We want to build a drone that washes glass fronts and facades, fed by a hose from a pump on the ground. Our dealers sell to window-cleaning firms who now pay for lifts and rope crews. I expect 150 a year. The pump gives 200 bar and 15 l/min. Hose coupling and spray nozzles are both G1/4, and the hose is 10 mm outside. It has to carry 13.8 kg of hanging hose, and hover for 0.6 h without the hose. The nozzle should reach at least 600 mm beyond the propellers, so nobody has to fly the blades up to the glass. The pilot must see the wall and know how far off it is.

It travels in a van next to the pump, so packed it must pass an 800 mm gap, and two people have to lift it: 35 kg at most without hose. It works wet all day, from -10 to 40 °C, so the electronics need IP65. People will land it badly. A drop onto the ground at 1.5 m/s must not bend anything. Dealers do the repairs, with hand tools, and they won't send a whole machine back for one broken blade or arm.

Parts and labour should stay under 10,000 euros. We're a metalworking shop. We have no carbon shop and I don't want to set one up, and there are only two fitters for assembly, so nothing that needs patient hand-fitting.

**Design reasoning**

**What the wall, the hose and the van ask for**

1. **Loads.** Water at 200 bar leaves at √(2 × 20 MPa / 1,000 kg/m³) = 200 m/s. At 0.25 kg/s it pushes back with 50 N. The hose pulls down with 13.8 × 9.81 = 135 N.
2. **Mass.** I rate hover at a working mass of 26.2 kg. In aluminium the parts add up to an estimated 29.3 kg, so I check flight and landing at 29.3 kg, or 43.1 kg (423 N) with the full hose.

**Four large rotors**

3. **Layout.** Four two-blade propellers of 880 mm stand 750 mm from the centre, with 181 mm between discs. Six such discs at the same gap would need a 1,061 mm radius and two more arms. They could survive a motor failure; four can't, and would fall on people below. That calls for a fenced-off area below on every flight, clear of the crew too, its width set for height and wind before release. A parachute can't replace it: low down it opens too late, and from higher up it can drift past the fence.
4. **Disc size.** Hover takes 2,900 W, so 0.6 h uses 1,740 of the pack's 51.8 V × 46 Ah = 2,383 Wh. At 29.3 kg it uses about 2,060 Wh. Discs of 700 mm would raise that by 880/700, to about 2,590 Wh, more than the pack holds.
5. **Drive.** Direct outrunners need no gearbox. Per rotor:

| State | Speed | Torque |
|---|---|---|
| Hover, 26.2 kg | 2,450 rpm | 2.5 N m |
| Full hose, 43.1 kg | about 3,150 rpm | 4.1 N m |
| Top, 10 s | 3,800 rpm | 6.0 N m |

   The motor gives 4.5 N m lasting and 10 N m peak. Thrust grows with speed squared, so the top is 620 to 650 N, about 1.5 times the heaviest weight. Each shaft runs in a 6201 bearing held by a circlip, and a floating 6001 preloaded by a wave spring.
6. **Blades.** They are moulded in PA6-GF30 round bronze bushes: 600 of each hand a year carry a mould. Each swings on a shoulder screw between two 7075 plates. The estimated pull is 2.9 kN at top speed, or 42 MPa in the eye round the bush; whether wet PA6 bears that for long is to be tested.

**Arms that thrust holds shut**

7. **Fold.** Open, the drone is 1.94 m wide. The arms fold down 90° about pins 28 mm below their axes. Thrust then presses socket against block: 162 N × 508 mm = 82 N m, or about 1.6 kN on the 8 mm pin. A sideways fold would put that moment across the pin's play. In flight the latch is idle; on the ground it carries the arm's weight, and its jolt in a landing. A safety pin passes only when the hook is home.
8. **Height.** A folded arm reaches 567 mm below its pivot. The pivot is 622 mm up, which leaves 55 mm over the floor.
9. **Tube.** It is 40 × 1.5 mm in 6061. At the socket's mouth 162 N × 438 mm / 1,683 mm³ = 42 MPa. Fatigue at the cable openings further out must still be worked out. Carbon would be lighter, but we can't make it and the price aim speaks against buying it. The extra weight is the cost.

**A lance whose recoil passes near the centre**

10. **Reach.** The nozzle is 1,706 mm ahead of the centre and 736 mm beyond the discs. A 10 × 1.5 mm pipe in 316 carries the water. Two 16 mm struts, 84 mm apart, brace it to 820 mm.
11. **Jet line.** A 12° bend and a 1.6° tilt aim the jet 13.6° down. Its line crosses the drone's axis about 680 mm up, some 100 mm from my estimated centre of mass, so recoil tips the drone with only about 5 N m.
12. **Springy end.** Past the brace the pipe stands out 890 mm. The jet's line meets the pipe at its bend, 744 mm out, so its cross force of 50 × sin 12° = 10.4 N gives 104 MPa and lifts the nozzle about 25 mm, before the head's weight pulls it back. A thicker pipe would steady it and add weight at the worst place. Before release I must calculate its fatigue life at the brace.
13. **Hose.** It hangs from an eye in the lance's root plate, 21 mm beside the centre. Hung on the coupling, 110 mm behind the centre, it would pitch the drone with 15 N m and bend the pipe. A slack loop leads from sling to coupling.

**Legs that give**

14. **Landing.** At 1.5 m/s, 29.3 kg brings 33 J. I estimate 56 N/mm at each of four corners, so each sees √(2 × 8.2 J × 56,000 N/m) ≈ 960 N. That gives 361 MPa in the skid beside its tee (141 mm lever) and 282 MPa in the leg at its cross-bar collar (110 mm). 6061 yields near 275 MPa, so legs and skids are 7075 tube, 20 × 1.5 mm.

**Power, water and wires**

15. **Battery.** The 8.4 kg pack slides in from behind under two rails. A 10 mm rod with two R-clips locks it, without tools.
16. **Electronics.** The power board lies between the centre plates, under a hatch. Controllers sit on the arms, in the propellers' wash. A vacuum-formed ASA canopy with foam gaskets covers the avionics, and a breather drains the frame. Motors and tubes stay open and drain.
17. **Cables.** Leads run inside the arms. Three loose turns in each tube hold 114 mm, of which the fold takes 50. A rubber bung grips the leads, so the fold doesn't pull on the plugs.
18. **Sight.** Radar and pilot's camera look forward from the battery bay's bulkhead.

**Making 150 a year**

- Plates, walls and bay frames: laser-cut 6061. Tabs locate the walls and dowels the hinge blocks, without fitting.
- Arm sockets, motor clamps, controller cases, brackets and heat sinks: cut from extrusions, so their long profiles need little milling.
- Hinge blocks, leg sockets, tees and lance clamps: milled 6061.
- Motor bases and bells: turned, with bearing and rotor seats each cut in one chucking.
- Legs, skids and struts: sawn tube in slit or split clamps, without welding. Cross bars: sawn tube with bonded ends, bolted to the collars.
- Battery guides: printed in PA12, which needs no mould.
- Done by suppliers: bells balanced with ring and magnets in place, blades paired, and controllers wired in their cases, with plugs on the leads.
- Bought: motor kits, bearings, battery, connectors, avionics, radar, camera, coupling, union and nozzle.

**Assembly**

1. Screw posts, dowelled hinge blocks and bay frames to the lower plate, and the battery guides to the frames.
2. Fit battery socket, glands, breather, antenna sockets and power board. Slot in the walls and close the upper plate.
3. Add bulkhead with sensors, tray, legs, skids and cross bars.
4. Build the motors on the bench with their balanced bells, then the arms with the wired controllers. Pin the arms on and plug in their leads through the hatch.
5. Weld the two pipe ends, clamp the lance together and hang it on the bars.
6. Fit avionics, canopy, propellers and battery.

Screws on thin tube are tightened by torque: 1 N m at controller brackets, 1.3 at motor and lance clamps, 2 at legs and tees, 3 at collars.

**Service.** A blade comes out after the hub's screws and cap; the two of a rotor are matched for balance, so both are changed. An arm comes off at its pivot pin, with the latch open and its leads unplugged through the hatch, under the canopy and the avionics shelf.

**Check against the brief**

- 13.8 kg of hose: missed in wind, to be tested in still air. The rotors average 4.1 of 4.5 N m, but the front right one carries more, because of the lance and the eye's offset: an estimated 4.4 N m. That leaves almost nothing for wind, so the motors need more lasting torque, and pack and controllers the current for it, sized for a set wind and the final mass.
- 0.6 h hover: missed with an aged pack, to be tested with a new one. On paper it takes about 86% of a new pack at 29.3 kg, and cold or age may use up the rest: at 80% capacity, 1,906 Wh are left for 2,060, a miss. The pack and its bay must grow to suit the final mass: at 35 kg it takes 2,060 × (35 / 29.3)^1.5 / 0.8 = about 3,360 Wh, plus what the cold takes.
- 200 bar, 15 l/min: the pipe's hoop stress is 58 MPa, where 316 yields near 205, and the nozzle is rated for 275 bar; the lance is to be pressure-tested. The 1.35 mm orifice passes at most 1.43 mm² × 200 m/s = 17 l/min; the real flow is to be measured. G1/4 at both ends: met.
- 600 mm beyond the propellers: met, 736 mm.
- 800 mm packed: met, about 700 mm with the blades laid along the arms.
- 35 kg: open. The model comes to an estimated 29.3 kg, 3.1 kg over my own working mass. Of the remaining 5.7 kg, a pack of 3,360 Wh takes about 3.4 kg at today's weight per Wh; whether the reserve for cold and a larger bay, motors and landing gear fit within the last 2.3 kg must be checked.
- Seeing the wall and its distance: sensors fitted; radar on glass to be tested.
- IP65 and -10 to 40 °C: open for the battery, to be tested for the rest. IP65 covers the electronics, not the motors, which must prove that they run wet all day. The battery lies in an open bay and has no IP rating yet, so its supplier must provide an IP65 case.
- Landing at 1.5 m/s: missed on one corner, to be tested on all four. Legs and skids stay below yield by hand calculation if all four corners touch together; on one corner, or on the tip of a skid, they see more. One corner taking all 33 J would double the skid's stress to 722 MPa and the leg's to 564, where 7075 yields near 500; thicker, softer pads or stronger tubes must be worked out for the final mass. The jolt on the arms' latches, the lance and the 6061 tees, leg sockets and cross bars isn't worked out, and has to be before release.
- Repair with hand tools: met for blades and arms.
- 10,000 euros: not costed. Aluminium, extrusions and bought motor kits should help, but parts, labour, dies and moulds must be priced for 150 a year.
- No carbon work: met. No patient hand-fitting: missed in part, as the arms' leads are threaded by hand. Balancing bells, pairing blades and wiring controllers would be patient work too, so suppliers do it; their price is to be checked, and an easier way to thread the leads found. Whether two fitters manage 150 a year isn't shown; their hours must be timed on the first machines.
- Open point: the battery's supplier must confirm 230 A for 10 s; the flight computer will allow 204 A.

**What still keeps this drone on the ground**

The model that follows has none of these changes yet. Motor failure, wind, hover time, mass, the battery's missing IP rating and the one-corner landing hold up its release, and so do the tests and sums listed above; the cost and the fitters' work hold up only the series. The buyer must still say whether every site can be fenced off; if not, the drone needs six rotors.

design.py (build123d, millimetres) builds the pieces and their assembly, and ends with product, the parts list, where each made piece names the folder of its shop programs. Its other words: bodies: what moves as one, the first standing still; joins: how the copies of a body hold; joints: a tree, each at 0 in the pose drawn; stops: copies that meet at the end of a range; springs: their two ends; cables: drawn only; order: each copy with the way it comes from, and how far; show: about six seconds of the product at work; yearly: how many are made in a year; spec: the ratings, loads, sizes and flows of such a product; drives: what moves each axis; tools: tool points with their payload; balances: it walks, flies, swims or balances. Part 1 of 4:

FILE: design.py
"""Hose-fed facade cleaning drone: four folding arms, direct-drive rotors, battery bay, skids and a braced lance.

x points to the aircraft's right, y along the lance, z up.
"""
import math

from build123d import *


# ---- Main sizes ----
ARM_Z = 650  # arm axes above the floor
ROTOR_R = 750  # rotor axes from the centre
HINGE_R = 232  # stop face of the hinge blocks from the centre
ARM_ANGLES = (45, 135, 225, 315)  # front right, front left, rear left, rear right
ROTOR_ANGLES = (59, 27, -10, 48)
ROTOR_HANDS = (1, -1, 1, -1)  # 1 turns anticlockwise, seen from above
FOLD, BLADE_FOLD = 90, 110  # travel of an arm, and of a blade to each side
PITCH = {3: 0.5, 4: 0.7, 5: 0.8, 6: 1}  # ISO metric coarse threads
CLEAR = {3: 3.4, 4: 4.5, 5: 5.5, 6: 6.6}  # their clearance holes
G14_D, G14_PITCH, G14_CORE = 13.16, 1.337, 11.8  # ISO 228 G1/4 pipe thread
CLAMP_PLAY, LEAD_IN = 0.15, 0.6  # slit clamps are bored so much over their drawn tubes, and have a chamfer at the mouth

# ---- Centre frame ----
PLATE_HALF, PLATE_CORNER = 166, 214  # across the sides, and to the cut corners
LOWER_T, UPPER_T = 3, 2
FRAME_H = 52  # between the plates
WALL_AT, WALL_T, WALL_HALF = 160, 2, 125.5  # side walls
TAB_AT, TAB_W, TAB_PLAY = 70, 24, 0.2
POST_D, POST_AT = 8, (120, 62)  # along an arm and beside it
POST_THREAD, POST_CHAMFER = 10, 0.4
HATCH = 136  # the power board comes out through this opening in the upper plate
FLOOR_Z = ARM_Z - FRAME_H / 2
BELLY_Z = FLOOR_Z - LOWER_T
DECK_Z = ARM_Z + FRAME_H / 2 + UPPER_T

# ---- Canopy ----
CANOPY_HALF, CANOPY_CORNER, CANOPY_DRAFT, CANOPY_WALL = 173, 32, 3, 2.1
DOME_R, DOME_TOP, CREASE_R = 400, 123, 12
CANOPY_H = 113  # to its flat crown
NOTCH_AT, NOTCH_W, NOTCH_R = 206, 51, 8.5  # where the hinge blocks come out
CANOPY_SCREWS = [(x, y) for x in (-68, 68) for y in (-37, 37)]
CANOPY_HOLE = 5.5
CANOPY_POST_D = 10
CANOPY_POST_H = BELLY_Z + CANOPY_H - CANOPY_WALL - DECK_Z
GASKET = (10, 250, 12)  # foam tape between side wall and canopy, squeezed from 10 to 6.4
CORNER_SEAL, CORNER_SEAL_AT = (6, 80, 12), 202  # foam tape behind each notch, squeezed from 12 to 8.5
TAPE_SUNK = 0.6  # both tapes are drawn as they lie, so far into the canopy that they press on

# ---- Arm hinge: x runs outward from the stop face, z up from the arm's axis ----
BLOCK_L, BLOCK_W = 67, 48
BLOCK_SCREWS = [(x, y) for x in (-60, -36) for y in (-18.5, 18.5)]
BLOCK_THREAD = 9.5
BLOCK_DOWELS, DOWEL, DOWEL_SUNK, DOWEL_HOLE = [(-48, -18.5), (-48, 18.5)], (4, 10), 7, 4.15  # they aim each block on the lower plate
BLOCK_WINDOW_X, BLOCK_WINDOW = -47, (28, 22)
WAY_D, WAY_CHAMFER = 30, 1  # cable way through block and socket
BUNG_X, BUNG_L, BUNG_SHOULDER, BUNG_TIGHT = -28, 12, 26, 1  # a rubber bung shuts the way in the block and grips the leads
BUNG_HOLES, BRAID_D = [(-3.3, -1.6), (3.3, -1.6), (0, 3.4)], 13  # y and z of the arm's leads, and their sleeve across the hinge
HINGE_SEAL, HINGE_SEAL_SEAT = (38, 3), 2  # foam ring round the cable way, and the depth of its seat
HEEL_Z, NOSE_END = -47, 29  # the fold ends where the socket's nose meets the block's heel
PIVOT, PIVOT_D, LUG_R = (10, -28), 8, 8
PIVOT_PLAY, PIVOT_HEAD, PIVOT_SLOT, PIVOT_GRIP, PIVOT_THREAD, PIVOT_RELIEF = 0.03, (13, 3), 1.5, BLOCK_W - 0.2, 10, (4.6, 1.6)
BUSH_D, BUSH_L, BUSH_FLANGE = 10, 9.5, (15, 1)
KEEL_W = 24  # the socket's ribs, and the latch ears of the block
FORK_W = KEEL_W + 2 * BUSH_FLANGE[1] + 0.2
LATCH, CATCH, LATCH_PIN_D, EAR_R, EAR_FOOT = (6, 35), (48, 35), 6, 7, -16
PIN_PRESS = 0.02  # dowel holes are reamed so much under size
LATCH_SLOT, LEVER_T, LEVER_END, LEVER_LIFT = 12.4, 12, 90, 18
LEVER_TAIL, TAIL_UNDER, LEVER_HOLE, HOOK_PLAY = -16.5, 1.6, 6.1, 0.2
LEVER_HEEL = (-5.6, -8.2)  # from its pivot; with the arm folded it rests on the block's stop face, 3 degrees below shut
SLOT_FLOOR = 31  # the lever's tail stops here
SPRING_X, SPRING_Z, SPRING_D, SPRING_WIRE, SPRING_FREE, SPRING_COILS = -10, 20, 9, 1.2, 23, 6
SPRING_L = 18  # as fitted, at 32 N
SPRING_SEAT = 9.5
SAFETY, SAFETY_PARKED = (37, 35), (7, -42)  # a detent pin passes the lever only when the hook is home; moved to the fork, it locks the folded arm
SAFETY_D, SAFETY_GRIP, SAFETY_TIP, SAFETY_EYE, SAFETY_RING = 5, 25, 6, 7.3, (22, 1.5)
SAFETY_HOLE, SAFETY_LEVER_HOLE, SAFETY_BALL_ROOM, SAFETY_DRAW = 5.2, 5.8, 6.5, 26
KEEL_HOLE = tuple(p + v for p, v in zip(PIVOT, (PIVOT[1] - SAFETY_PARKED[1], SAFETY_PARKED[0] - PIVOT[0])))  # in line with the fork's hole when folded
SOCKET_L, SOCKET_R, SOCKET_STOP = 80, 23.5, 20
SOCKET_FLAT, SOCKET_CLAMP_Z = 25, -33
SOCKET_SCREWS, SOCKET_SCREW_Z = (58, 72), -26.5
SLIT_W, SOCKET_SLIT_FROM = 3, 38

# ---- Arm and motor clamp: x runs outward from the rotor's axis ----
TUBE_D, TUBE_WALL, TUBE_END = 40, 1.5, 28
TUBE_L = ROTOR_R + TUBE_END - HINGE_R - SOCKET_STOP
TUBE_SEAT = TUBE_D + CLAMP_PLAY
KEY_D, KEY_L, KEY_NOTCH = 4, 6, (8, 4.2)  # pins that clock the tube at both ends
KEY_IN = 4  # from the tube's end
CLAMP_IN, CLAMP_OUT, CLAMP_R, CLAMP_LUG, CLAMP_LUG_Z = -48, 36, 24, 20, -34
DECK_W, DECK_T, MOTOR_Z = 72, 6, 25  # the motor's platform
CLAMP_SCREWS, CLAMP_SCREW_Z = (-36, -7, 22), -29
MOTOR_SCREWS = [(x, y) for x in (-18, 18) for y in (-29.5, 29.5)]
PILOT_D, PILOT_H = 30, 1.5
LEAD_WAY_X, LEAD_WAY_D, LEAD_INSERT = -35, 19, (20, 5)  # the motor's plug and leads go down into the tube here; the hole squeezes the insert's rim by 14%
MOTOR_LEADS = [(4, 0), (-2, 3.5), (-2, -3.5)]  # about the middle of insert and plug
MOTOR_PLUG_X, MOTOR_PLUG = -34, (18, 22)  # where plug and socket meet in the tube; diameter and length of each

MOTOR_D, BASE_T, BASE_HOLE = 90, 6, 23
BASE_WINDOW_R, BASE_WINDOWS, LEAD_GAP = (26, 39), ((0, 64), (90, 30), (270, 30)), 24
SHAFT_D, SHAFT_HEAD, SHAFT_PRESS, SHAFT_THREAD = 12, (16, 3), 0.03, 12
LOWER_BEARING, LOWER_BEARING_Z = (28, 8, 17.1), 11  # 6001: outside, width, over the inner ring
UPPER_BEARING, UPPER_BEARING_Z = (32, 10, 18.4), 25  # 6201
WAVE = (27.6, 23, 0.3, 1.4)  # outside, bore, sheet, working height
CLIP_GROOVE, CLIP_SLOT, CLIP_T = 33.7, 1.3, 1.2  # DIN 472 32 x 1.2
CLIP_Z = UPPER_BEARING_Z + UPPER_BEARING[1]
BOSS_D, BOSS_TOP, BOSS_FOOT_D = 40, 39, 46
STATOR_D, STATOR_H, STATOR_Z, STATOR_TEETH, COIL_END = 80, 22, 14, 24, 4
AIR_GAP, MAGNETS = 0.5, 28
RING_BORE, RING_Z, RING_TOP, RING_PLAY = 86, 8, 45, 0.06
BELL_SKIRT_Z, BELL_UNDER, BELL_TOP = 40.5, 43, 47.5
BELL_HUB_D, BELL_HUB_Z, BELL_NOSE_D = 40, (BELL_SKIRT_Z, 49), 17
BELL_SPOKES, SPOKE_W, BELL_WINDOW_R = 6, 7, (23, 39)
SPACER_D, END_WASHER_T, SHAFT_END_GAP = 16, 2, 0.3
SPACER_FLANGE = (27.4, 3)  # keeps the loose spacer near the middle of the bore until the shaft has found it
CUTTER_R = 3.2  # inside corners of milled pockets

# ---- Propeller: z runs up from the bell ----
HUB_W, HUB_T, HUB_BLOCK, HUB_CAP_T = 30, 11, 15, 5
HUB_SCREWS = [(x, y) for x in (-10, 10) for y in (-10, 10)]
BLADE_AT, BLADE_PIN_D, BLADE_HOLE = 36, 8, 8.2
ROOT_D, ROOT_T, BLADE_WASHER = 40, 12.7, (40, 1)
ROOT_BUSH = (12, 8.1)  # moulded in; at top speed a blade pulls 2.9 kN, which gives 42 MPa in the eye round it
ROOT_GROOVE, ROOT_WEB = (10.2, 16.7), 4.3
DRAG_RING = (21.6, 5.3)  # an O-ring in the upper groove, squeezed by 15%, loads the blade's washers
BLADE_NECK, BLADE_RELIEF = (4.58, 2.6), (7.5, 2)  # of the ISO 7379 shoulder screw
BLADE_EDGE, BLADE_CAMBER = 0.8, 0.035
BLADE_ROWS = [  # from the pivot: x, leading edge, trailing edge, angle, thickness, rise, how full the section is
    (8, 15, 15, 0, 5, 0, 1), (22, 16, 16, 0, 5.3, 0, 1), (38, 18.5, 24, 9, 5.5, 0, 0.7), (60, 22, 36, 17, 5.5, 1, 0.25),
    (90, 24, 42, 19, 5.5, 2, 0), (140, 23, 40, 15, 5.1, 3, 0), (205, 20, 35, 11, 4.5, 5, 0), (275, 16, 29, 8.5, 3.7, 7, 0),
    (340, 12, 24, 7, 2.9, 9, 0), (383, 8, 20, 6, 2.2, 10, 0), (404, -1, 16, 6, 1.5, 10, 0)]

# ---- Motor controller: x runs outward from its middle ----
ESC_AT, ESC_L, ESC_W, ESC_WALL = -109, 118, 60, 2
ESC_UNDER, ESC_FLOOR, ESC_TOP = 14, 22.5, 35
ESC_TROUGHS, TROUGH_L, TROUGH_R = (-15, 18.5), 96, 4.2  # from these y to the walls the floor lies low beside the tube; the link capacitors hang in the wider trough
ESC_FOOT_L, ESC_GAP = 40, 1
BRACKET_SCREWS = [(x, y) for x in (-13, 13) for y in (-25.5, 25.5)]
ESC_LID_SCREWS = [(x, y) for x in (-55, 55) for y in (-26, 26)]
ESC_BOSS, ESC_LID_THREAD, ESC_FOOT_THREAD = 8, 7, 8
ESC_BOARD, ESC_BOARD_SCREWS = (100, 55, 1.6), [(x, y) for x in (-46, 46) for y in (-23, 23)]
ESC_LEADS_Y = 6  # circuit and leads lie off the middle, beside the row of capacitors
ESC_PORT_X, ESC_PORT = -36, (28, 20)  # leads come up out of the tube here
ESC_SUPPLY_X, ESC_LIGHT_X, ESC_SIGNAL_X = -26, -36.5, -45.5  # where they end on the board
BRIDGES_X, PHASE_PAD_Y = (2.5, 19.5, 36.5), 3.1  # the three half bridges and their wire pads
PHASE_WAYS = [(x, ESC_LEADS_Y - PHASE_PAD_Y) for x in BRIDGES_X]  # the phase leads go straight down from their pads into the tube
PHASE_HOLE, PHASE_PANEL, PHASE_SPOT, PHASE_SLOT, PHASE_LEAD = 8, 1.5, 14, (50, 20), 5  # 10 AWG
PORT_R, LINER_T, LINER_H, LINER_WEB, LINER_TIGHT = 5, 1.5, 13, 3, 0.5  # the grommet in the port is so much too large for it, and too tight for the leads
SUPPLY_LEAD, SIGNAL_LEAD, LIGHT_LEAD = 5, 3.5, 2.5
PAD_T, PAD_SQUEEZED = 1, 0.8  # thermal pad and lid seal in one
LAND_D, ESC_BOARD_THREAD = 5, 5.2  # the screws bear on lands of the heat sink, which set the pad's squeeze
LID_T, LID_H, LID_RIB, FINS, FIN_T, FIN_PITCH = 2.4, 7, 10.5, 7, 1.4, 5
LID_Z = ESC_TOP + PAD_SQUEEZED
BRACKET_T, BRACKET_EAR = 2.5, 8

# ---- Navigation light: z runs outward from the motor clamp's end ----
LIGHT_D, LIGHT_H, LIGHT_FLOOR, LIGHT_SPIGOT, LIGHT_RECESS, LIGHT_HOLE = 47, 9, 3, 7.5, 40, 6
LIGHT_SCREW_Z, LIGHT_BOARD, LIGHT_BOARD_SCREWS = -4, (34, 1.6), [(-11.5, 0), (11.5, 0)]
LIGHT_SPIGOT_D, LIGHT_THREADS, LIGHT_PADS_Y = TUBE_D - 0.1, (6, 7.5), 5.6
LIGHT_RELIEF = (41.6, 2)  # takes the stub of the lens's gate and spare glue
LENS_D, LENS_H, LENS_ROUND, LENS_WALL, LENS_DRAFT = 39.8, 20, 16, 2, 1

# ---- Battery bay ----
BATTERY, BATTERY_Y = (190, 240, 104), -6
BAY_X, BAY_T, BAY_L = 102, 8, 240  # middle, thickness and length of the side frames
TRAY_Z, TRAY_T, TRAY_HALF, TRAY_EAR = 497, 3, (108, 123), (139, 24)
BAY_H = BELLY_Z - TRAY_Z - TRAY_T
BAY_TOP_SCREWS, BAY_FRONT_SCREWS, BAY_THREAD = (-100, -30, 30, 100), (22, 99), 9
BAY_RAIL, BAY_WINDOWS = 16, ((-74, 64), (0, 64), (72, 60))  # middle and length of each
BULKHEAD_T = 3
GUIDE, GUIDE_CHEEK, GUIDE_PLAY, GUIDE_RAMP = (14, 230, 11.5), 12, 0.5, 15  # rails over the pack's upper edges
GUIDE_SCREWS, GUIDE_SCREW_Z, GUIDE_HOLES = (-65, 0, 65), 6, (4, 2.8)  # clearance and pilot of their tapping screws
ROD_D, ROD_L, ROD_CHAMFER, ROD_HOLE, ROD_EAR, ROD_Z = 10, 232, 2, 10.5, 24, 47  # a rod across the pack's rear face locks it in; height over the tray
ROD_Y = BATTERY_Y - (BATTERY[1] + ROD_D) / 2
ROD_CLIP_AT, ROD_CLIP_HOLE, R_CLIP = 107.5, 2.5, (2, 41)  # DIN 11024
BATTERY_PAD, BATTERY_PAD_X, BATTERY_STOP = (26, 220, 3), 76, (80, 20, 8)  # the stop is squeezed by a quarter, and keeps the pack against the rod
RADAR, RADAR_Z, RADAR_SCREWS = (100, 56, 22), 38, (-35, 35)  # height over the tray
CAMERA, CAMERA_Z, CAMERA_SCREWS = (34, 34, 30), 86, (-10, 10)
GLANDS = [(-62, 143), (62, 143)]
INLET_X, INLET, INLET_SCREWS = 136, (16, 36), (-24, 24)  # battery socket
INLET_SEAL, INLET_SEAL_SEAT = (21, 41, 1.5), 1.2  # in its flange
BREATHER_AT, GLAND_HOLE = (-136, 0), 12.5  # drains the centre frame, and lets its barometer breathe
DRAIN_D, DRAIN_AT, DRAIN_SLOT_H = 4, 4, 3  # its cross hole and the slots of its nut are open down to the floor

# ---- Landing gear ----
SKID_X, SKID_Z, SKID_L, SKID_PAD_L, SKID_PAD_BORE = 300, 20, 570, 120, 19
LEG_D, LEG_WALL, LEG_Y, LEG_LEAN = 20, 1.5, 62, 20.5
LEG_SEAT = LEG_D + CLAMP_PLAY
LEAN_SIN, LEAN_COS = math.sin(math.radians(LEG_LEAN)), math.cos(math.radians(LEG_LEAN))
LEG_SPAN = (TRAY_Z - SKID_Z) / LEAN_COS  # along the leg, from the skid's axis to the tray
LEG_TOP_X = SKID_X - LEG_SPAN * LEAN_SIN
GRIP_R, GRIP_W, GRIP_LUG, GRIP_SCREW_Y, GRIP_SLIT, GRIP_FILLET = 13, 44, 16, 17, 1.5, 4.2  # slit clamps on the legs
TEE_H, TEE_SHOULDER, TEE_FLOOR, TEE_SCREW_Z = 47, 11.5, 25, 15.5  # the screws pass between the skid and the leg's end
TEE_RISE = 1  # the tee's round lies so far above the skid's axis, which thins the wall that bends
FOOT_T, FOOT_IN, FOOT_SHOULDER, FOOT_L, FOOT_FLOOR, FOOT_SLIT, FOOT_SCREW_Z = 6, -27, 16, 48, 10, 20, 38  # leg socket
FOOT_FRAME_SCREWS = [(BAY_X - LEG_TOP_X, y) for y in (-14, 14)]
FOOT_TRAY_SCREWS, FOOT_THREAD = [(6, y) for y in (-16, 16)], 8.5
LEG_L = round(LEG_SPAN - TEE_FLOOR - FOOT_FLOOR, 1)
COLLAR_AT, COLLAR_H, COLLAR_EAR, COLLAR_BOLT = 315, 14, 12, 24
BAR_D, BAR_WALL, TONGUE_T, TONGUE, BAR_END_L, BAR_SPIGOT = 16, 1.5, 4, (-7, 13), 19, 25
BAR_SPIGOT_D = BAR_D - 2 * BAR_WALL - 0.1
BAR_X = SKID_X - COLLAR_AT * LEAN_SIN - COLLAR_BOLT * LEAN_COS
BAR_Y = LEG_Y - (COLLAR_EAR + TONGUE_T) / 2
BAR_Z = SKID_Z + COLLAR_AT * LEAN_COS - COLLAR_BOLT * LEAN_SIN
BAR_L = round(2 * (BAR_X - BAR_END_L), 1)

# ---- Lance: y runs along the pipe from between the cross bars ----
PIPE_D, PIPE_WALL, STRUT_X, STRUT_D, STRUT_WALL, STRUT_Y = 10, 1.5, 42, 16, 1, (-60, 820)
ROOT_PLATE, BRACE_PLATE, BRACE_Y = (240, 150, 3), (150, 125, 2), 762
YOKE_L, YOKE_H, YOKE_T, YOKE_Y, SPLIT = 120, 14, 10, 50, 0.5  # clamps on pipe and struts
YOKE_SCREWS, YOKE_MOUNTS = (-54, -18, 18, 54), (-28, 28)
SADDLE_X, SADDLE_L, SADDLE_H, SADDLE_CAP_H, SADDLE_T, SADDLE_SCREWS, SHIM_T = 100, 36, 20, 16, 12, (-13, 13), 3
LANCE_TILT = math.degrees(math.asin(SHIM_T / (2 * BAR_Y)))  # the rear shims tip it nose down
SADDLE_Y = BAR_Y * math.cos(math.radians(LANCE_TILT))
ROOT_UNDER = -YOKE_H - ROOT_PLATE[2]
EYE_X = 21  # the hose hangs from this eye
HOSE_D, HITCH_Z = 10, 240  # the sling grips the hose plumb under the eye; height above the floor
HOSE_LOOP = (-60, -45)  # where the slack loop from the coupling to the hitch rises
ELBOW_Y, ELBOW_D, ELBOW_Z, ELBOW_SEAT, WATER_D = -110, 22, (-30, 9), 5, 6
PIPE_SOCKET = 10.1
UNION_Y, UNION_L, UNION_STOP = 1110, 44, 4
BEND_Y, BEND_ANGLE, BEND_R, BEND_TAIL = 1555, 12, 60, 32
HOLDER_D, HOLDER_FLATS, HOLDER_L, HOLDER_SEAT, G14_L = 21, 18, 20, 8, 11
HOLDER_NECK, HOLDER_RELIEF, HOLDER_FLATS_Z = [(7, 0), (7, 5), (HOLDER_D / 2, 8)], (11.2, 2), 17
HOLDER_COLLAR, HOLDER_END = (13.5, 1.6), HOLDER_L + 12  # the collar centres the bonded seal
HOLDER_THREAD = HOLDER_L + HOLDER_COLLAR[1] + HOLDER_RELIEF[1]
HEAD_D, HEAD_L, G14_DEEP, G14_DRILLED = 21, 78, 12, 16
FLATS, FLATS_L = 19, 10  # for a spanner, on spray head and inlet elbow
SEAL_T, TIP_L, ORIFICE = 2.03, 16, 1.35

# ---- Electronics ----
POWER_BOARD, POWER_BOARD_SCREWS, STANDOFF_H = (130, 130, 2), [(x, y) for x in (-59, 59) for y in (-59, 59)], 8
STANDOFF_FLATS = 5.5
POWER_Z = FLOOR_Z + STANDOFF_H
XT90, XT90_X, XT90_PITCH = (27, 21, 10.5), 40, 10.9  # length, width, height; where it begins; its contacts
XT90_PIN_X, XT90_HOLE = XT90_X + 2, 3.8
PLUG_GRIP = 0.04  # plugs are a light push fit in their sockets
SIGNAL_PLUG, SIGNAL_AT = (5, 8, 4.2), (59, 22)  # JST GH, four ways
TERMINALS = [(46, -47), (46, 47)]  # plus and minus of the battery on the power board, further apart than both lugs reach
TERMINAL_PINS, TERMINAL_PITCH, TERMINAL_HOLE = 5, 2.54, 1.475  # press-fit terminals with an M5 thread, 250 A
HEADERS = {"computer supply": (11, -24), "computer signals": (24, -11), "radio": (27, 7), "receiver": (-25, -9), "radar": (44, 30)}  # its upright sockets
DAMPERS, DAMPER_H, DAMPER_NECK = [(x, y) for x in (-50, 50) for y in (-58, 58)], 15, 6
SHELF, SHELF_SLOT_X = (116, 132, 2), 33
SHELF_Z = DECK_Z + DAMPER_H
COMPUTER, RADIO, RTK, RECEIVER = (44, 84, 24), (70, 44, 18), (60, 40, 16), (40, 24, 10)
RADIO_AT, RTK_AT, RECEIVER_AT, ANTENNA_X, ANTENNA = (0, 120), (0, -118), (-66, 98), 120, (44, 20)
STUBS, STUB = [(x, y) for y in (80, -80) for x in (143, -143)], (10, 48)  # antennas under the frame: the radio's in front, the control receiver's behind
SMA_D, SMA_PITCH, SMA_L, SMA_TAIL, SMA_NUT, SMA_MATED, SMA_HOLE = 6.35, 0.706, 11, 12, (8, 2), 4.5, 6.5  # SMA, 1/4-36 UNS

UP, DOWN = Rot(0, 0, 0), Rot(180, 0, 0)
PLUS_X, MINUS_X, PLUS_Y, MINUS_Y = Rot(0, 90, 0), Rot(0, -90, 0), Rot(-90, 0, 0), Rot(90, 0, 0)
STANDING, HANGING = (Align.CENTER, Align.CENTER, Align.MIN), (Align.CENTER, Align.CENTER, Align.MAX)


# ---- Features that many pieces share ----
def turned(x, y, angle):
    c, s = math.cos(math.radians(angle)), math.sin(math.radians(angle))
    return x * c - y * s, x * s + y * c


def round_four(points):
    """Points given along and beside one arm, for all four arms."""
    return [turned(x, y, a) for a in ARM_ANGLES for x, y in points]


def outline(*corners):
    """A face from corners (x, y) or (x, y, radius)."""
    with BuildSketch(mode=Mode.PRIVATE) as face:
        with BuildLine():
            Polyline(*[c[:2] for c in corners], close=True)
        make_face()
        for x, y, radius in [c for c in corners if len(c) == 3]:
            fillet(face.vertices().sort_by_distance((x, y, 0))[0], radius)
    return face.sketch if face.faces()[0].normal_at().Z > 0 else Sketch([-face.faces()[0]])


def both_sides(*corners):
    """Corners of one half, and their mirror images about the y axis."""
    return [*corners, *[(-c[0], *c[1:]) for c in reversed(corners)]]


def drill(places, d, depth):
    with Locations(*places):
        Cylinder(d / 2, depth, align=HANGING, mode=Mode.SUBTRACT)


def tap(places, d, depth):
    """A blind thread, in a core hole that is three pitches deeper."""
    drill(places, d, depth)
    drill(places, d - PITCH[d], depth + 3 * PITCH[d])


def lead_in(places, d, size=LEAD_IN):
    with Locations(*places):
        Cone(d / 2, d / 2 + size, size, align=HANGING, mode=Mode.SUBTRACT)


def on(points, z, way=UP):
    return [Pos(x, y, z) * way for x, y in points]


def lathe(*profile):
    """A round piece from its half section: (radius, z)."""
    with BuildPart(mode=Mode.PRIVATE) as piece:
        revolve(Plane.XZ * outline(*profile), Axis.Z)
    return piece.part


def sleeve(d, bore, length):
    with BuildPart(mode=Mode.PRIVATE) as piece:
        with BuildSketch():
            Circle(d / 2)
            Circle(bore / 2, mode=Mode.SUBTRACT)
        extrude(amount=length)
    return piece.part


def slab(length, width, thickness, radius=2):
    with BuildPart(mode=Mode.PRIVATE) as piece:
        with BuildSketch():
            RectangleRounded(length, width, radius)
        extrude(amount=thickness)
    return piece.part


BLOCK_HOLES = round_four([(HINGE_R + x, y) for x, y in BLOCK_SCREWS])
DOWELS = round_four([(HINGE_R + x, y) for x, y in BLOCK_DOWELS])
POSTS = round_four([(POST_AT[0], side * POST_AT[1]) for side in (-1, 1)])
STANDOFFS = [turned(x, y, ARM_ANGLES[0]) for x, y in POWER_BOARD_SCREWS]
BAY_HOLES = [(side * BAY_X, y) for side in (1, -1) for y in BAY_TOP_SCREWS]


def centre_plate():
    """What both plates have: outline, slots for the walls, holes for blocks and posts."""
    with BuildSketch(mode=Mode.PRIVATE) as plate:
        Rectangle(2 * PLATE_HALF, 2 * PLATE_HALF)
        Rectangle(2 * PLATE_CORNER, 2 * PLATE_CORNER, rotation=45, mode=Mode.INTERSECT)
        fillet(plate.vertices(), 6)
        with PolarLocations(WALL_AT + WALL_T / 2, 4), Locations((0, -TAB_AT), (0, TAB_AT)):
            Rectangle(WALL_T + 2 * TAB_PLAY, TAB_W + 2 * TAB_PLAY, mode=Mode.SUBTRACT)
        with Locations(*BLOCK_HOLES, *POSTS):
            Circle(CLEAR[4] / 2, mode=Mode.SUBTRACT)
    return plate.sketch


def make_lower_plate():
    with BuildPart() as plate:
        extrude(centre_plate(), LOWER_T)
        drill(on(BAY_HOLES, LOWER_T), CLEAR[4], LOWER_T)
        drill(on(STANDOFFS + [(INLET_X, y) for y in INLET_SCREWS], LOWER_T), CLEAR[3], LOWER_T)
        drill(on([*GLANDS, BREATHER_AT], LOWER_T), GLAND_HOLE, LOWER_T)
        drill(on(STUBS, LOWER_T), SMA_HOLE, LOWER_T)
        drill(on(DOWELS, LOWER_T), DOWEL_HOLE, LOWER_T)
        with BuildSketch(), Locations((INLET_X, 0)):
            RectangleRounded(INLET[0] + 0.6, INLET[1] + 0.6, 3)
        extrude(amount=LOWER_T, mode=Mode.SUBTRACT)
    return plate.part


def make_upper_plate():
    with BuildPart() as plate:
        extrude(centre_plate(), UPPER_T)
        drill(on(CANOPY_SCREWS, UPPER_T), CLEAR[4], UPPER_T)
        drill(on(DAMPERS, UPPER_T), DAMPER_NECK, UPPER_T)
        with BuildSketch():
            RectangleRounded(HATCH, HATCH, 6, rotation=ARM_ANGLES[0])
        extrude(amount=UPPER_T, mode=Mode.SUBTRACT)
    return plate.part


def make_side_wall():
    """Its edges and tabs are bedded in sealant, which is not drawn"""
    with BuildPart() as wall:
        with BuildSketch():
            Rectangle(2 * WALL_HALF, FRAME_H - 0.1)
            with Locations((-TAB_AT, 0), (TAB_AT, 0)):
                Rectangle(TAB_W, FRAME_H + 2 * UPPER_T)
        extrude(amount=WALL_T)
    return wall.part


def post(d, height):
    with BuildPart(mode=Mode.PRIVATE) as piece:
        Cylinder(d / 2, height, align=STANDING)
        chamfer(piece.edges().filter_by(GeomType.CIRCLE), POST_CHAMFER)
        tap([Pos(0, 0, height), DOWN], 4, POST_THREAD)
    return piece.part


def make_spacer_post():
    return post(POST_D, FRAME_H)


def make_canopy_post():
    return post(CANOPY_POST_D, CANOPY_POST_H)


def canopy_body(inset, below=0):
    """Four drafted walls under a dome with a flat crown; where they meet, each wall ends in an arch."""
    lean, tall = math.tan(math.radians(CANOPY_DRAFT)), DOME_TOP + 5
    with BuildPart(mode=Mode.PRIVATE) as body:
        with BuildSketch(Plane.XY.offset(-below)):
            half = CANOPY_HALF - inset + below * lean
            RectangleRounded(2 * half, 2 * half, CANOPY_CORNER - inset + below * lean)
        extrude(amount=tall + below, taper=CANOPY_DRAFT)
        radius, centre = DOME_R - inset, DOME_TOP - DOME_R
        crown, rim = CANOPY_H - inset, 0.7 * DOME_R
        start = (math.sqrt(radius ** 2 - (crown - centre) ** 2), crown)
        end = (rim, centre + math.sqrt(radius ** 2 - rim ** 2))
        with BuildSketch(Plane.XZ) as dome:
            with BuildLine():
                Polyline(end, (rim, -50), (0, -50), (0, crown), start)
                RadiusArc(start, end, radius)
            make_face()
            fillet(dome.vertices().sort_by_distance((*start, 0))[0], 60 - inset)
        revolve(axis=Axis.Z, mode=Mode.INTERSECT)
        top = body.faces().filter_by(GeomType.SPHERE)[0]
        fillet([e for e in top.edges() if max(abs((e @ 0.5).X), abs((e @ 0.5).Y)) > CANOPY_HALF - 25], CREASE_R - inset)
    return body.part


def canopy_notches():
    with BuildSketch(mode=Mode.PRIVATE) as notches, PolarLocations(NOTCH_AT + 30, 4, ARM_ANGLES[0]):
        RectangleRounded(60, NOTCH_W, NOTCH_R)
    return notches.sketch


def make_canopy():
    with BuildPart() as canopy:
        add(canopy_body(0))
        add(canopy_body(CANOPY_WALL, below=2), mode=Mode.SUBTRACT)
        extrude(canopy_notches(), CANOPY_H, mode=Mode.SUBTRACT)
        drill(on(CANOPY_SCREWS, CANOPY_H + 1), CANOPY_HOLE, 5)
    return canopy.part


def make_wall_gasket():
    with BuildPart() as tape:
        with Locations((WALL_AT + WALL_T + GASKET[0] / 2, 0, LOWER_T + FRAME_H)):
            Box(*GASKET, align=HANGING)
        add(canopy_body(CANOPY_WALL - TAPE_SUNK), mode=Mode.INTERSECT)
    return tape.part


def make_corner_seal():
    """Its ends hang over the upper plate's edges, down to the wall gaskets."""
    with BuildPart() as tape:
        with Locations(Rot(0, 0, ARM_ANGLES[0]) * Pos(CORNER_SEAL_AT, 0, DECK_Z - BELLY_Z - UPPER_T)):
            Box(*CORNER_SEAL[:2], CORNER_SEAL[2] + UPPER_T, align=STANDING)
        add(canopy_body(CANOPY_WALL - TAPE_SUNK), mode=Mode.INTERSECT)
        Box(2 * PLATE_HALF, 2 * PLATE_HALF, DECK_Z - BELLY_Z, align=STANDING, mode=Mode.SUBTRACT)
    return tape.part


# ---- Arm hinge ----
def block_side():
    """The hinge block from the side: heel and fork below, the latch ears above."""
    top = FRAME_H / 2
    nose, ear = PIVOT[0] + LUG_R, LATCH[0] + EAR_R
    return outline((-BLOCK_L, -top, 2), (-13, -top, 6.2), (-8, HEEL_Z, 3), (SAFETY_PARKED[0] + 6, HEEL_Z, 5), (nose, PIVOT[1] - 4, LUG_R), (nose, PIVOT[1] + LUG_R, LUG_R - 0.1), (0, PIVOT[1] + LUG_R),
                   (0, LATCH[1] - EAR_R), (ear, LATCH[1] - EAR_R, EAR_R - 0.1), (ear, LATCH[1] + EAR_R, EAR_R - 0.1), (-2, LATCH[1] + EAR_R, 6), (EAR_FOOT, top, 4.2), (-BLOCK_L, top, 2))


def block_window():
    with BuildSketch(mode=Mode.PRIVATE) as window, Locations((BLOCK_WINDOW_X, 0)):
        RectangleRounded(*BLOCK_WINDOW, 6.5)
    return window.sketch


def make_hinge_block():
    top = FRAME_H / 2
    with BuildPart() as block:
        extrude(Plane.XZ * block_side(), BLOCK_W / 2, both=True)
        with Locations((20, 0, 0)):
            Box(40, FORK_W, -HEEL_Z, align=HANGING, mode=Mode.SUBTRACT)
        with Locations((0, BLOCK_W / 2, top), (0, -BLOCK_W / 2, top)):
            Box(60, BLOCK_W - KEEL_W, 20, align=STANDING, mode=Mode.SUBTRACT)
        with Locations((0, 0, SLOT_FLOOR)):
            Box(60, LATCH_SLOT, 20, align=STANDING, mode=Mode.SUBTRACT)
        with Locations((20, 0, 20)):
            Box(40, LATCH_SLOT, 40, mode=Mode.SUBTRACT)
        drill([PLUS_X], BUNG_SHOULDER, BLOCK_L)
        drill([PLUS_X], WAY_D, -BUNG_X)
        lead_in([PLUS_X], WAY_D, WAY_CHAMFER)
        for plane in (Plane.XY, Plane.XZ):  # windows save weight
            extrude(plane * block_window(), FRAME_H, both=True, mode=Mode.SUBTRACT)
        tap(on(BLOCK_SCREWS, top) + on(BLOCK_SCREWS, -top, DOWN), 4, BLOCK_THREAD)
        drill(on(BLOCK_DOWELS, -top, DOWN), DOWEL[0] - PIN_PRESS, top)
        drill([Pos(SAFETY_PARKED[0], BLOCK_W / 2, SAFETY_PARKED[1]) * PLUS_Y], SAFETY_HOLE, BLOCK_W)
        drill([Pos(PIVOT[0], BLOCK_W / 2, PIVOT[1]) * PLUS_Y], PIVOT_D, BLOCK_W)
        drill([Pos(LATCH[0], BLOCK_W / 2, LATCH[1]) * PLUS_Y], LATCH_PIN_D - PIN_PRESS, BLOCK_W)
        drill([Pos(SPRING_X, 0, LATCH[1])], SPRING_SEAT, LATCH[1] - SPRING_Z)
    return block.part


def socket_section():
    """The arm socket's profile: a sleeve with a rib above and a keel below."""
    with BuildSketch(mode=Mode.PRIVATE) as section:
        Circle(SOCKET_R)
        with Locations((0, PIVOT[1] - PIVOT[0])):
            Rectangle(KEEL_W, CATCH[1] + EAR_R - PIVOT[1] + PIVOT[0], align=(Align.CENTER, Align.MIN))
        fillet([v for v in section.vertices() if abs(v.Y) < SOCKET_R], 1)
    return section.sketch


def socket_side():
    """From the side: pivot lug, the nose that ends the fold, clamp lug, and the ears of catch pin and safety pin."""
    x, z = PIVOT
    nose, ear = z - x, CATCH[1] + EAR_R - 0.5
    return outline((0, SOCKET_FLAT), (0, z + LUG_R), (x - LUG_R, z + 3, 5.2), (x - LUG_R, z - LUG_R, LUG_R - 0.5), (x + 2, z - LUG_R, 5.2), (x + 4, nose), (NOSE_END, nose, 2),
                   (37, -SOCKET_FLAT, 5.2), (44, -SOCKET_FLAT, 5.2), (51, SOCKET_CLAMP_Z, 3), (SOCKET_L, SOCKET_CLAMP_Z), (SOCKET_L, SOCKET_FLAT),
                   (CATCH[0] + 16, SOCKET_FLAT, 6), (CATCH[0] + 5, ear, 6), (SAFETY[0] - 5, ear, 6), (SAFETY[0] - 13, SOCKET_FLAT, 6))


def make_arm_socket():
    with BuildPart() as socket:
        extrude(Plane.YZ * socket_section(), SOCKET_L)
        extrude(Plane.XZ * socket_side(), BLOCK_W, both=True, mode=Mode.INTERSECT)
        mouth = Pos(SOCKET_L, 0, 0) * PLUS_X
        drill([mouth], WAY_D, SOCKET_L)
        drill([MINUS_X], HINGE_SEAL[0], HINGE_SEAL_SEAT)
        lead_in([Pos(HINGE_SEAL_SEAT, 0, 0) * MINUS_X], WAY_D, WAY_CHAMFER)
        drill([mouth], TUBE_SEAT, SOCKET_L - SOCKET_STOP)
        lead_in([mouth], TUBE_SEAT)
        with Locations((CATCH[0], 0, SOCKET_FLAT)):
            Box(60, LATCH_SLOT, 20, align=STANDING, mode=Mode.SUBTRACT)
        with BuildSketch():
            SlotCenterPoint((SOCKET_L, 0), (SOCKET_SLIT_FROM, 0), SLIT_W)
        extrude(amount=SOCKET_CLAMP_Z, mode=Mode.SUBTRACT)
        screws = [Pos(x, KEEL_W / 2, SOCKET_SCREW_Z) * PLUS_Y for x in SOCKET_SCREWS]
        drill(screws, 4, KEEL_W)
        drill(screws, CLEAR[4], KEEL_W / 2)
        drill([Pos(PIVOT[0], KEEL_W / 2, PIVOT[1]) * PLUS_Y], BUSH_D, KEEL_W)
        drill([Pos(CATCH[0], KEEL_W / 2, CATCH[1]) * PLUS_Y], LATCH_PIN_D - PIN_PRESS, KEEL_W)
        safety, parked = (Pos(x, KEEL_W / 2, z) * PLUS_Y for x, z in (SAFETY, KEEL_HOLE))
        drill([safety, parked], SAFETY_HOLE, KEEL_W)
        drill([parked], SAFETY_BALL_ROOM, KEEL_W / 2)
        drill([Pos(SOCKET_STOP + KEY_IN, 0, SOCKET_FLAT)], KEY_D - PIN_PRESS, 8)
    return socket.part


def make_hinge_seal():
    return sleeve(HINGE_SEAL[0], WAY_D, HINGE_SEAL[1])


ARM_LEADS = [(*at, d) for at, d in zip(BUNG_HOLES, (SUPPLY_LEAD, SUPPLY_LEAD, SIGNAL_LEAD))]


def make_way_bung():
    """It takes the pull of the fold off the plugs. A knife slits it from the rim to each hole, so that the leads are laid in"""
    r = (WAY_D + BUNG_TIGHT) / 2
    with BuildPart() as bung:
        add(lathe((0, 0), (r - WAY_CHAMFER, 0), (r, WAY_CHAMFER), (r, BUNG_L), (0, BUNG_L)))
        for x, y, d in ARM_LEADS:
            drill([Pos(x, y, BUNG_L)], d - LINER_TIGHT, BUNG_L)
    return bung.part


def make_latch_lever():
    """A hook lever, drawn flat about its pivot. The hook's face is square to the pull, so load can't lift it; its ramp lets the arm snap in."""
    reach, tail, end, pin = CATCH[0] - LATCH[0], LEVER_TAIL - LATCH[0], LEVER_END - LATCH[0], LATCH_PIN_D / 2
    hook = reach + pin + HOOK_PLAY
    with BuildPart() as lever:
        extrude(outline((tail, TAIL_UNDER), (LEVER_HEEL[0], TAIL_UNDER, CUTTER_R), (*LEVER_HEEL, 0.5), (0, LEVER_HEEL[1], 4), (6, -6, 6), (reach - 6, -6, 2),
                        (reach - pin - 0.4, -1.5, CUTTER_R), (reach - pin - 0.4, pin, pin + 0.15), (hook, pin, pin + 0.15),
                        (hook, -7, 0.5), (reach + 7, -7, 1.5), (reach + 20, 1, 12), (end - 12, 1, 12), (end, 4, 1.5), (end, 8, 1.5), (-4, 8, 10), (tail, 6, 2)), LEVER_T)
        drill([Pos(0, 0, LEVER_T)], LEVER_HOLE, LEVER_T)
        drill([Pos(SAFETY[0] - LATCH[0], SAFETY[1] - LATCH[1], LEVER_T)], SAFETY_LEVER_HOLE, LEVER_T)
        drill([Pos(SPRING_X - LATCH[0], 0, LEVER_T / 2) * MINUS_Y], SPRING_SEAT, SPRING_Z + SPRING_L - LATCH[1])
    return lever.part


def make_latch_spring():
    return sleeve(SPRING_D, SPRING_D - 2 * SPRING_WIRE, SPRING_L)


def make_pivot_pin():
    r, head, high, neck, tip = (PIVOT_D - PIVOT_PLAY) / 2, PIVOT_HEAD[0] / 2, PIVOT_HEAD[1], PIVOT_RELIEF[0] / 2, -PIVOT_GRIP - PIVOT_THREAD
    with BuildPart() as pin:
        add(lathe((0, high), (head - 0.6, high), (head, high - 0.6), (head, 0), (r, 0), (r, 0.5 - PIVOT_GRIP), (r - 0.5, -PIVOT_GRIP), (neck, -PIVOT_GRIP),
                  (neck, -PIVOT_GRIP - PIVOT_RELIEF[1]), (3, -PIVOT_GRIP - PIVOT_RELIEF[1]), (3, tip + 0.7), (neck, tip), (0, tip)))
        with Locations((0, 0, high)):
            Box(2 * head, PIVOT_SLOT, PIVOT_SLOT, align=HANGING, mode=Mode.SUBTRACT)
    return pin.part


TUBE_ROTOR_X = TUBE_L - TUBE_END


def tube_openings():
    with BuildSketch(mode=Mode.PRIVATE) as openings:
        with Locations((0, 0), (TUBE_L, 0)):
            SlotOverall(2 * KEY_NOTCH[0], KEY_NOTCH[1])
        with Locations((TUBE_ROTOR_X + ESC_AT, 0)):
            for at, size in (((ESC_PORT_X, ESC_LEADS_Y), ESC_PORT), (PHASE_WAYS[1], PHASE_SLOT)):
                with Locations(at):
                    RectangleRounded(*size, PORT_R)
        with Locations((TUBE_ROTOR_X + LEAD_WAY_X, 0)):
            Circle(LEAD_WAY_D / 2)
    return openings.sketch


def make_arm_tube():
    with BuildPart() as tube:
        with BuildSketch(Plane.YZ):
            Circle(TUBE_D / 2)
            Circle(TUBE_D / 2 - TUBE_WALL, mode=Mode.SUBTRACT)
        extrude(amount=TUBE_L)
        extrude(tube_openings(), TUBE_D, mode=Mode.SUBTRACT)
    return tube.part


def motor_clamp_section():
    with BuildSketch(mode=Mode.PRIVATE) as section:
        Circle(CLAMP_R)
        with Locations((0, MOTOR_Z - DECK_T / 2)):
            RectangleRounded(DECK_W, DECK_T, 1)
        with Locations((0, CLAMP_LUG_Z + 10)):
            RectangleRounded(CLAMP_LUG, 20, 2)
        armpits = [v for v in section.vertices() if abs(math.hypot(v.X, v.Y) - CLAMP_R) < 0.01 and abs(v.Y) > 1]
        fillet(armpits, 1.5)
    return section.sketch


def make_motor_clamp():
    with BuildPart() as clamp:
        extrude(Plane.YZ.offset(CLAMP_IN) * motor_clamp_section(), CLAMP_OUT - CLAMP_IN)
        mouth = Pos(CLAMP_IN, 0, 0) * MINUS_X
        drill([mouth], TUBE_SEAT, CLAMP_OUT - CLAMP_IN)
        lead_in([mouth], TUBE_SEAT)
        Box(-2 * CLAMP_IN, SLIT_W, -CLAMP_LUG_Z, align=HANGING, mode=Mode.SUBTRACT)
        screws = [Pos(x, CLAMP_LUG / 2, CLAMP_SCREW_Z) * PLUS_Y for x in CLAMP_SCREWS]
        drill(screws, 5, CLAMP_LUG)
        drill(screws, CLEAR[5], CLAMP_LUG / 2)
        drill(on(MOTOR_SCREWS, MOTOR_Z), CLEAR[4], DECK_T)
        drill([Pos(0, 0, MOTOR_Z)], PILOT_D, PILOT_H + 0.5)
        drill([Pos(LEAD_WAY_X, 0, MOTOR_Z)], LEAD_WAY_D, MOTOR_Z)
        drill([Pos(TUBE_END - KEY_IN, 0, MOTOR_Z)], KEY_D - PIN_PRESS, 8)
        drill([Pos(CLAMP_OUT + LIGHT_SCREW_Z, CLAMP_R, 0) * PLUS_Y], CLEAR[3], 2 * CLAMP_R)
    return clamp.part


# ---- Motor ----
def sector(radii, angle):
    """A window between two radii, about the x axis."""
    with BuildSketch(mode=Mode.PRIVATE) as window:
        Circle(radii[1])
        Circle(radii[0], mode=Mode.SUBTRACT)
        Polygon((0, 0), turned(2 * radii[1], 0, -angle / 2), turned(2 * radii[1], 0, angle / 2), align=None, mode=Mode.INTERSECT)
        fillet(window.vertices().filter_by(lambda v: abs(v.Y) > 1), CUTTER_R)
    return window.sketch


BASE_OUTSIDE = [(BOSS_D / 2 - 0.6, BOSS_TOP), (BOSS_D / 2, BOSS_TOP - 1), (BOSS_D / 2, STATOR_Z), (BOSS_FOOT_D / 2, STATOR_Z), (BOSS_FOOT_D / 2, BASE_T),
                (MOTOR_D / 2 - 0.5, BASE_T), (MOTOR_D / 2, BASE_T - 0.5), (MOTOR_D / 2, 2)]
BASE_UNDER = [(MOTOR_D / 2 - 2, 0), (PILOT_D / 2 - 0.03, 0), (PILOT_D / 2 - 0.03, 0.4 - PILOT_H), (PILOT_D / 2 - 0.43, -PILOT_H)]
BASE_INSIDE = [(BASE_HOLE / 2, LOWER_BEARING_Z - WAVE[3]), (LOWER_BEARING[0] / 2, LOWER_BEARING_Z - WAVE[3]), (LOWER_BEARING[0] / 2, UPPER_BEARING_Z - 0.4), (LOWER_BEARING[0] / 2 + 0.4, UPPER_BEARING_Z),
               (UPPER_BEARING[0] / 2, UPPER_BEARING_Z), (UPPER_BEARING[0] / 2, BOSS_TOP - 0.6), (UPPER_BEARING[0] / 2 + 0.4, BOSS_TOP)]


def make_motor_base():
    with BuildPart() as base:
        add(lathe(*BASE_OUTSIDE, *BASE_UNDER, (BASE_HOLE / 2, -PILOT_H), *BASE_INSIDE))
        drill([Pos(0, 0, CLIP_Z + CLIP_SLOT)], CLIP_GROOVE, CLIP_SLOT)
        for middle, angle in BASE_WINDOWS:  # air and rain pass through
            extrude(Rot(0, 0, middle) * sector(BASE_WINDOW_R, angle), BASE_T, mode=Mode.SUBTRACT)
        with BuildSketch(), Locations((-BASE_WINDOW_R[0] - 20, 0)):
            RectangleRounded(40, LEAD_GAP, CUTTER_R)  # the phase leads come in here
        extrude(amount=BASE_T, mode=Mode.SUBTRACT)
        drill(on(MOTOR_SCREWS, BASE_T), 4, BASE_T)
    return base.part


def make_stator_core():
    with BuildPart() as core:
        with BuildSketch():
            Circle(STATOR_D / 2)
            with PolarLocations(0, STATOR_TEETH, 180 / STATOR_TEETH):
                Polygon((24.5, -1.2), (38.5, -3.05), (38.5, -1), (41, -1), (41, 1), (38.5, 1), (38.5, 3.05), (24.5, 1.2), align=None, mode=Mode.SUBTRACT)
            Circle(BOSS_D / 2 + 0.02, mode=Mode.SUBTRACT)
        extrude(amount=STATOR_H)
        Cone(BOSS_D / 2 + 0.5, BOSS_D / 2, 0.5, align=STANDING, mode=Mode.SUBTRACT)
    return core.part


def make_stator_winding():
    with BuildPart(mode=Mode.PRIVATE) as coil:
        for x, half in ((25.5, 3.2), (38, 4.8)):
            with BuildSketch(Plane.YZ.offset(x)), Locations((0, STATOR_H / 2)):
                RectangleRounded(2 * half, STATOR_H + 2 * COIL_END, half - 0.5)
        loft()
        with Locations((STATOR_D / 2, 0, 0)):
            Box(STATOR_D, 4.1, STATOR_H, align=STANDING, mode=Mode.SUBTRACT)
    with BuildPart() as winding:
        with Locations((0, 0, 0.5 - COIL_END)):
            add(sleeve(58, 52, 2.5))  # the links between the coils
        with PolarLocations(0, STATOR_TEETH):
            add(coil.part)
    return winding.part


def make_magnet_ring():
    with BuildPart() as ring:
        add(sleeve(RING_BORE - 0.06, STATOR_D + 2 * AIR_GAP, STATOR_H))
        with PolarLocations(STATOR_D / 2 + AIR_GAP, MAGNETS):
            Box(4, 1.5, STATOR_H, align=STANDING, mode=Mode.SUBTRACT)
    return ring.part


def make_rotor_ring():
    r, bore, high = MOTOR_D / 2, RING_BORE / 2, RING_TOP - RING_Z
    return lathe((bore, 0), (r - 0.4, 0), (r, 0.4), (r, high), (bore + 0.3, high), (bore, high - 0.6))


BELL_SEAT = (RING_BORE - RING_PLAY) / 2
BELL_UPPER = [(BELL_HUB_D / 2, BELL_HUB_Z[1]), (BELL_HUB_D / 2 + 1.5, BELL_TOP), (MOTOR_D / 2 - 1.5, BELL_TOP), (MOTOR_D / 2, BELL_TOP - 1.5)]
BELL_RIM = [(MOTOR_D / 2, RING_TOP), (BELL_SEAT, RING_TOP), (BELL_SEAT, BELL_SKIRT_Z + 0.6), (BELL_SEAT - 0.3, BELL_SKIRT_Z)]
BELL_LOWER = [(BELL_HUB_D / 2, BELL_HUB_Z[0]), (BELL_NOSE_D / 2, BELL_HUB_Z[0]), (BELL_NOSE_D / 2, CLIP_Z)]
BELL_MOUTH = [(SHAFT_D / 2 + 0.3, BELL_HUB_Z[1]), (SHAFT_D / 2, BELL_HUB_Z[1] - 0.8)]  # leads the shaft in
BELL_RECESS = (BELL_HUB_D / 2, RING_BORE / 2 - 2.5)


def bell_windows():
    with BuildSketch(mode=Mode.PRIVATE) as windows:
        Circle(BELL_WINDOW_R[1])
        Circle(BELL_WINDOW_R[0], mode=Mode.SUBTRACT)
        with PolarLocations(MOTOR_D / 4, BELL_SPOKES):
            Rectangle(MOTOR_D / 2, SPOKE_W, mode=Mode.SUBTRACT)
        fillet(windows.vertices(), CUTTER_R)
    return windows.sketch


def make_motor_bell():
    with BuildPart() as bell:
        add(lathe(*BELL_UPPER, *BELL_RIM, (BELL_RECESS[1], BELL_SKIRT_Z), (BELL_RECESS[1], BELL_UNDER), (BELL_RECESS[0], BELL_UNDER), *BELL_LOWER, (SHAFT_D / 2, CLIP_Z), *reversed(BELL_MOUTH)))
        extrude(bell_windows(), BELL_HUB_Z[1], mode=Mode.SUBTRACT)
        drill(on(HUB_SCREWS, BELL_HUB_Z[1]), 4, BELL_HUB_Z[1] - BELL_HUB_Z[0])
    return bell.part


SHAFT_L, SHAFT_SEAT = BELL_HUB_Z[1] - LOWER_BEARING_Z - SHAFT_END_GAP, BELL_HUB_Z[1] - CLIP_Z - 1
SHAFT_PILOT = SHAFT_HEAD[0] - 0.04

SPACER_BORE, SPACER_L = SHAFT_D + 0.1, UPPER_BEARING_Z - LOWER_BEARING_Z - LOWER_BEARING[1]


def make_motor_shaft():
    """Its head is the propeller hub's pilot."""
    r, head = SHAFT_D / 2, SHAFT_PILOT / 2
    with BuildPart() as shaft:
        add(lathe((0, SHAFT_HEAD[1]), (head - 0.5, SHAFT_HEAD[1]), (head, SHAFT_HEAD[1] - 0.5), (head, 0), (r + SHAFT_PRESS / 2, 0), (r + SHAFT_PRESS / 2, -SHAFT_SEAT), (r, -SHAFT_SEAT),
                  (r, 0.5 - SHAFT_L), (r - 0.5, -SHAFT_L), (0, -SHAFT_L)))
        tap([Pos(0, 0, -SHAFT_L) * DOWN], 5, SHAFT_THREAD)
    return shaft.part


def make_bearing_spacer():
    with BuildPart() as spacer:
        add(sleeve(SPACER_D, SPACER_BORE, SPACER_L))
        with Locations((0, 0, (SPACER_L - SPACER_FLANGE[1]) / 2)):
            add(sleeve(SPACER_FLANGE[0], SPACER_BORE, SPACER_FLANGE[1]))
    return spacer.part


def make_end_washer():
    return sleeve(SPACER_D, CLEAR[5], END_WASHER_T)


# ---- Propeller ----
def hub_outline():
    with BuildSketch(mode=Mode.PRIVATE) as face:
        SlotOverall(2 * BLADE_AT + ROOT_D - 2, HUB_W)
    return face.sketch


def make_propeller_hub():
    pins = [(-BLADE_AT, 0), (BLADE_AT, 0)]
    with BuildPart() as hub:
        extrude(hub_outline(), HUB_T)
        with Locations((0, 0, HUB_T)):
            add(slab(HUB_W, HUB_W, HUB_BLOCK, 4))
        drill(on(HUB_SCREWS, HUB_T + HUB_BLOCK), CLEAR[4], HUB_T + HUB_BLOCK)
        drill([DOWN], SHAFT_HEAD[0], SHAFT_HEAD[1] + 1)
        drill(on(pins, HUB_T), 6, HUB_T)
    return hub.part


def make_hub_cap():
    with BuildPart() as cap:
        extrude(hub_outline(), HUB_CAP_T)
        drill(on(HUB_SCREWS, HUB_CAP_T), CLEAR[4], HUB_CAP_T)
        drill(on([(-BLADE_AT, 0), (BLADE_AT, 0)], HUB_CAP_T), BLADE_PIN_D + 0.1, HUB_CAP_T)
    return cap.part


def airfoil(x, lead, trail, angle, thick, rise, full):
    """A cambered section; nose and trailing edge keep a small land, where the mould parts."""
    chord, steps = lead + trail, [(1 - math.cos(math.radians(a))) / 2 for a in range(7, 180, 21)]

    def point(s, side):
        y = lead - s * chord
        slim = 2.6 * math.sqrt(s) * (1 - s)
        blunt = math.sqrt(1 - abs(2 * s - 1) ** 3)
        half = (thick - BLADE_EDGE / 2) / 2 * ((1 - full) * slim + full * blunt) + BLADE_EDGE / 2 * math.sqrt(s)
        mean = rise + y * math.tan(math.radians(angle)) + 4 * BLADE_CAMBER * (1 - full) * chord * s * (1 - s)
        return Vector(x, y, mean + side * half)

    back, face = [point(s, 1) for s in reversed(steps)], [point(s, -1) for s in steps]
    return Wire([*[Edge.make_spline(skin, parameters=list(range(len(steps)))) for skin in (back, face)], Edge.make_line(back[-1], face[0]), Edge.make_line(face[-1], back[0])])


def blade_wing():
    return Solid.make_loft([airfoil(*row) for row in BLADE_ROWS])


def blade_root(bore=ROOT_BUSH[0]):
    r, draft, hole, half = ROOT_D / 2, ROOT_T / 2 * math.tan(math.radians(1.5)), bore / 2, ROOT_T / 2
    return lathe((hole, -half), (r - draft, -half), (r, 0), (r - draft, half), (hole, half))


def root_groove(side):
    """Cores the root out from above (1) or below (-1)."""
    (inner, outer), floor, top = ROOT_GROOVE, side * ROOT_WEB / 2, side * (ROOT_T / 2 + 1)
    return lathe((inner, top), (inner + 0.3, floor, 1), (outer - 0.3, floor, 1), (outer, top))


def make_blade_ccw():
    with BuildPart() as blade:
        add(blade_wing())
        add(blade_root())
        add([root_groove(1), root_groove(-1)], mode=Mode.SUBTRACT)
    return blade.part


def make_blade_cw():
    return mirror(make_blade_ccw(), Plane.XZ)


def make_blade_bush():
    return sleeve(*ROOT_BUSH, ROOT_T)


# ---- Motor controller ----
def esc_section():
    with BuildSketch(mode=Mode.PRIVATE) as section:
        add(outline(*both_sides((ESC_W / 2, ESC_GAP, 1), (ESC_W / 2, ESC_TOP))))
        Circle(TUBE_D / 2, mode=Mode.SUBTRACT)
    return section.sketch


def esc_room():
    """The inside of the case, which leaves a boss in each corner."""
    x, y = ESC_L / 2 - ESC_WALL, ESC_W / 2 - ESC_WALL
    bx, by = ESC_L / 2 - ESC_BOSS, ESC_W / 2 - ESC_BOSS
    return outline(*both_sides((bx, -y, CUTTER_R), (bx, -by, 2.5), (x, -by, CUTTER_R), (x, by, CUTTER_R), (bx, by, 2.5), (bx, y, CUTTER_R)))


def esc_port():
    with BuildSketch(mode=Mode.PRIVATE) as port, Locations((ESC_PORT_X, ESC_LEADS_Y)):
        RectangleRounded(*ESC_PORT, PORT_R)
    return port.sketch


def esc_troughs():
    with BuildSketch(mode=Mode.PRIVATE) as troughs:
        for inner in ESC_TROUGHS:
            outer = math.copysign(ESC_W / 2 - ESC_WALL, inner)
            with Locations((0, (inner + outer) / 2)):
                RectangleRounded(TROUGH_L, abs(outer - inner), TROUGH_R)
    return troughs.sketch


def make_controller_case():
    with BuildPart() as case:
        extrude(Plane.YZ * esc_section(), ESC_L / 2, both=True)
        with Locations((0, 0, ESC_UNDER)), GridLocations(ESC_FOOT_L + ESC_L, 0, 2, 1):
            Box(ESC_L, ESC_W, ESC_UNDER, align=HANGING, mode=Mode.SUBTRACT)
        extrude(Plane.XY.offset(ESC_FLOOR) * esc_room(), ESC_TOP, mode=Mode.SUBTRACT)
        extrude(Plane.XY.offset(ESC_UNDER + ESC_WALL) * esc_troughs(), ESC_TOP, mode=Mode.SUBTRACT)
        extrude(esc_port(), ESC_FLOOR, mode=Mode.SUBTRACT)
        drill(on(PHASE_WAYS, ESC_FLOOR), PHASE_HOLE, PHASE_PANEL)
        drill(on(PHASE_WAYS, ESC_FLOOR - PHASE_PANEL), PHASE_SPOT, ESC_FLOOR)
        tap(on(ESC_LID_SCREWS, ESC_TOP), 3, ESC_LID_THREAD)
        tap(on(BRACKET_SCREWS, ESC_GAP, DOWN), 4, ESC_FOOT_THREAD)
    return case.part


def lid_section(under=0):
    with BuildSketch(mode=Mode.PRIVATE) as section:
        add(outline(*both_sides((ESC_W / 2, -under), (ESC_W / 2, LID_H, 1), (ESC_W / 2 - LID_RIB, LID_H, 0.6), (ESC_W / 2 - LID_RIB, LID_T))))
        with Locations((0, LID_H / 2)), GridLocations(FIN_PITCH, 0, FINS, 1):
            RectangleRounded(FIN_T, LID_H, 0.6)
    return section.sketch
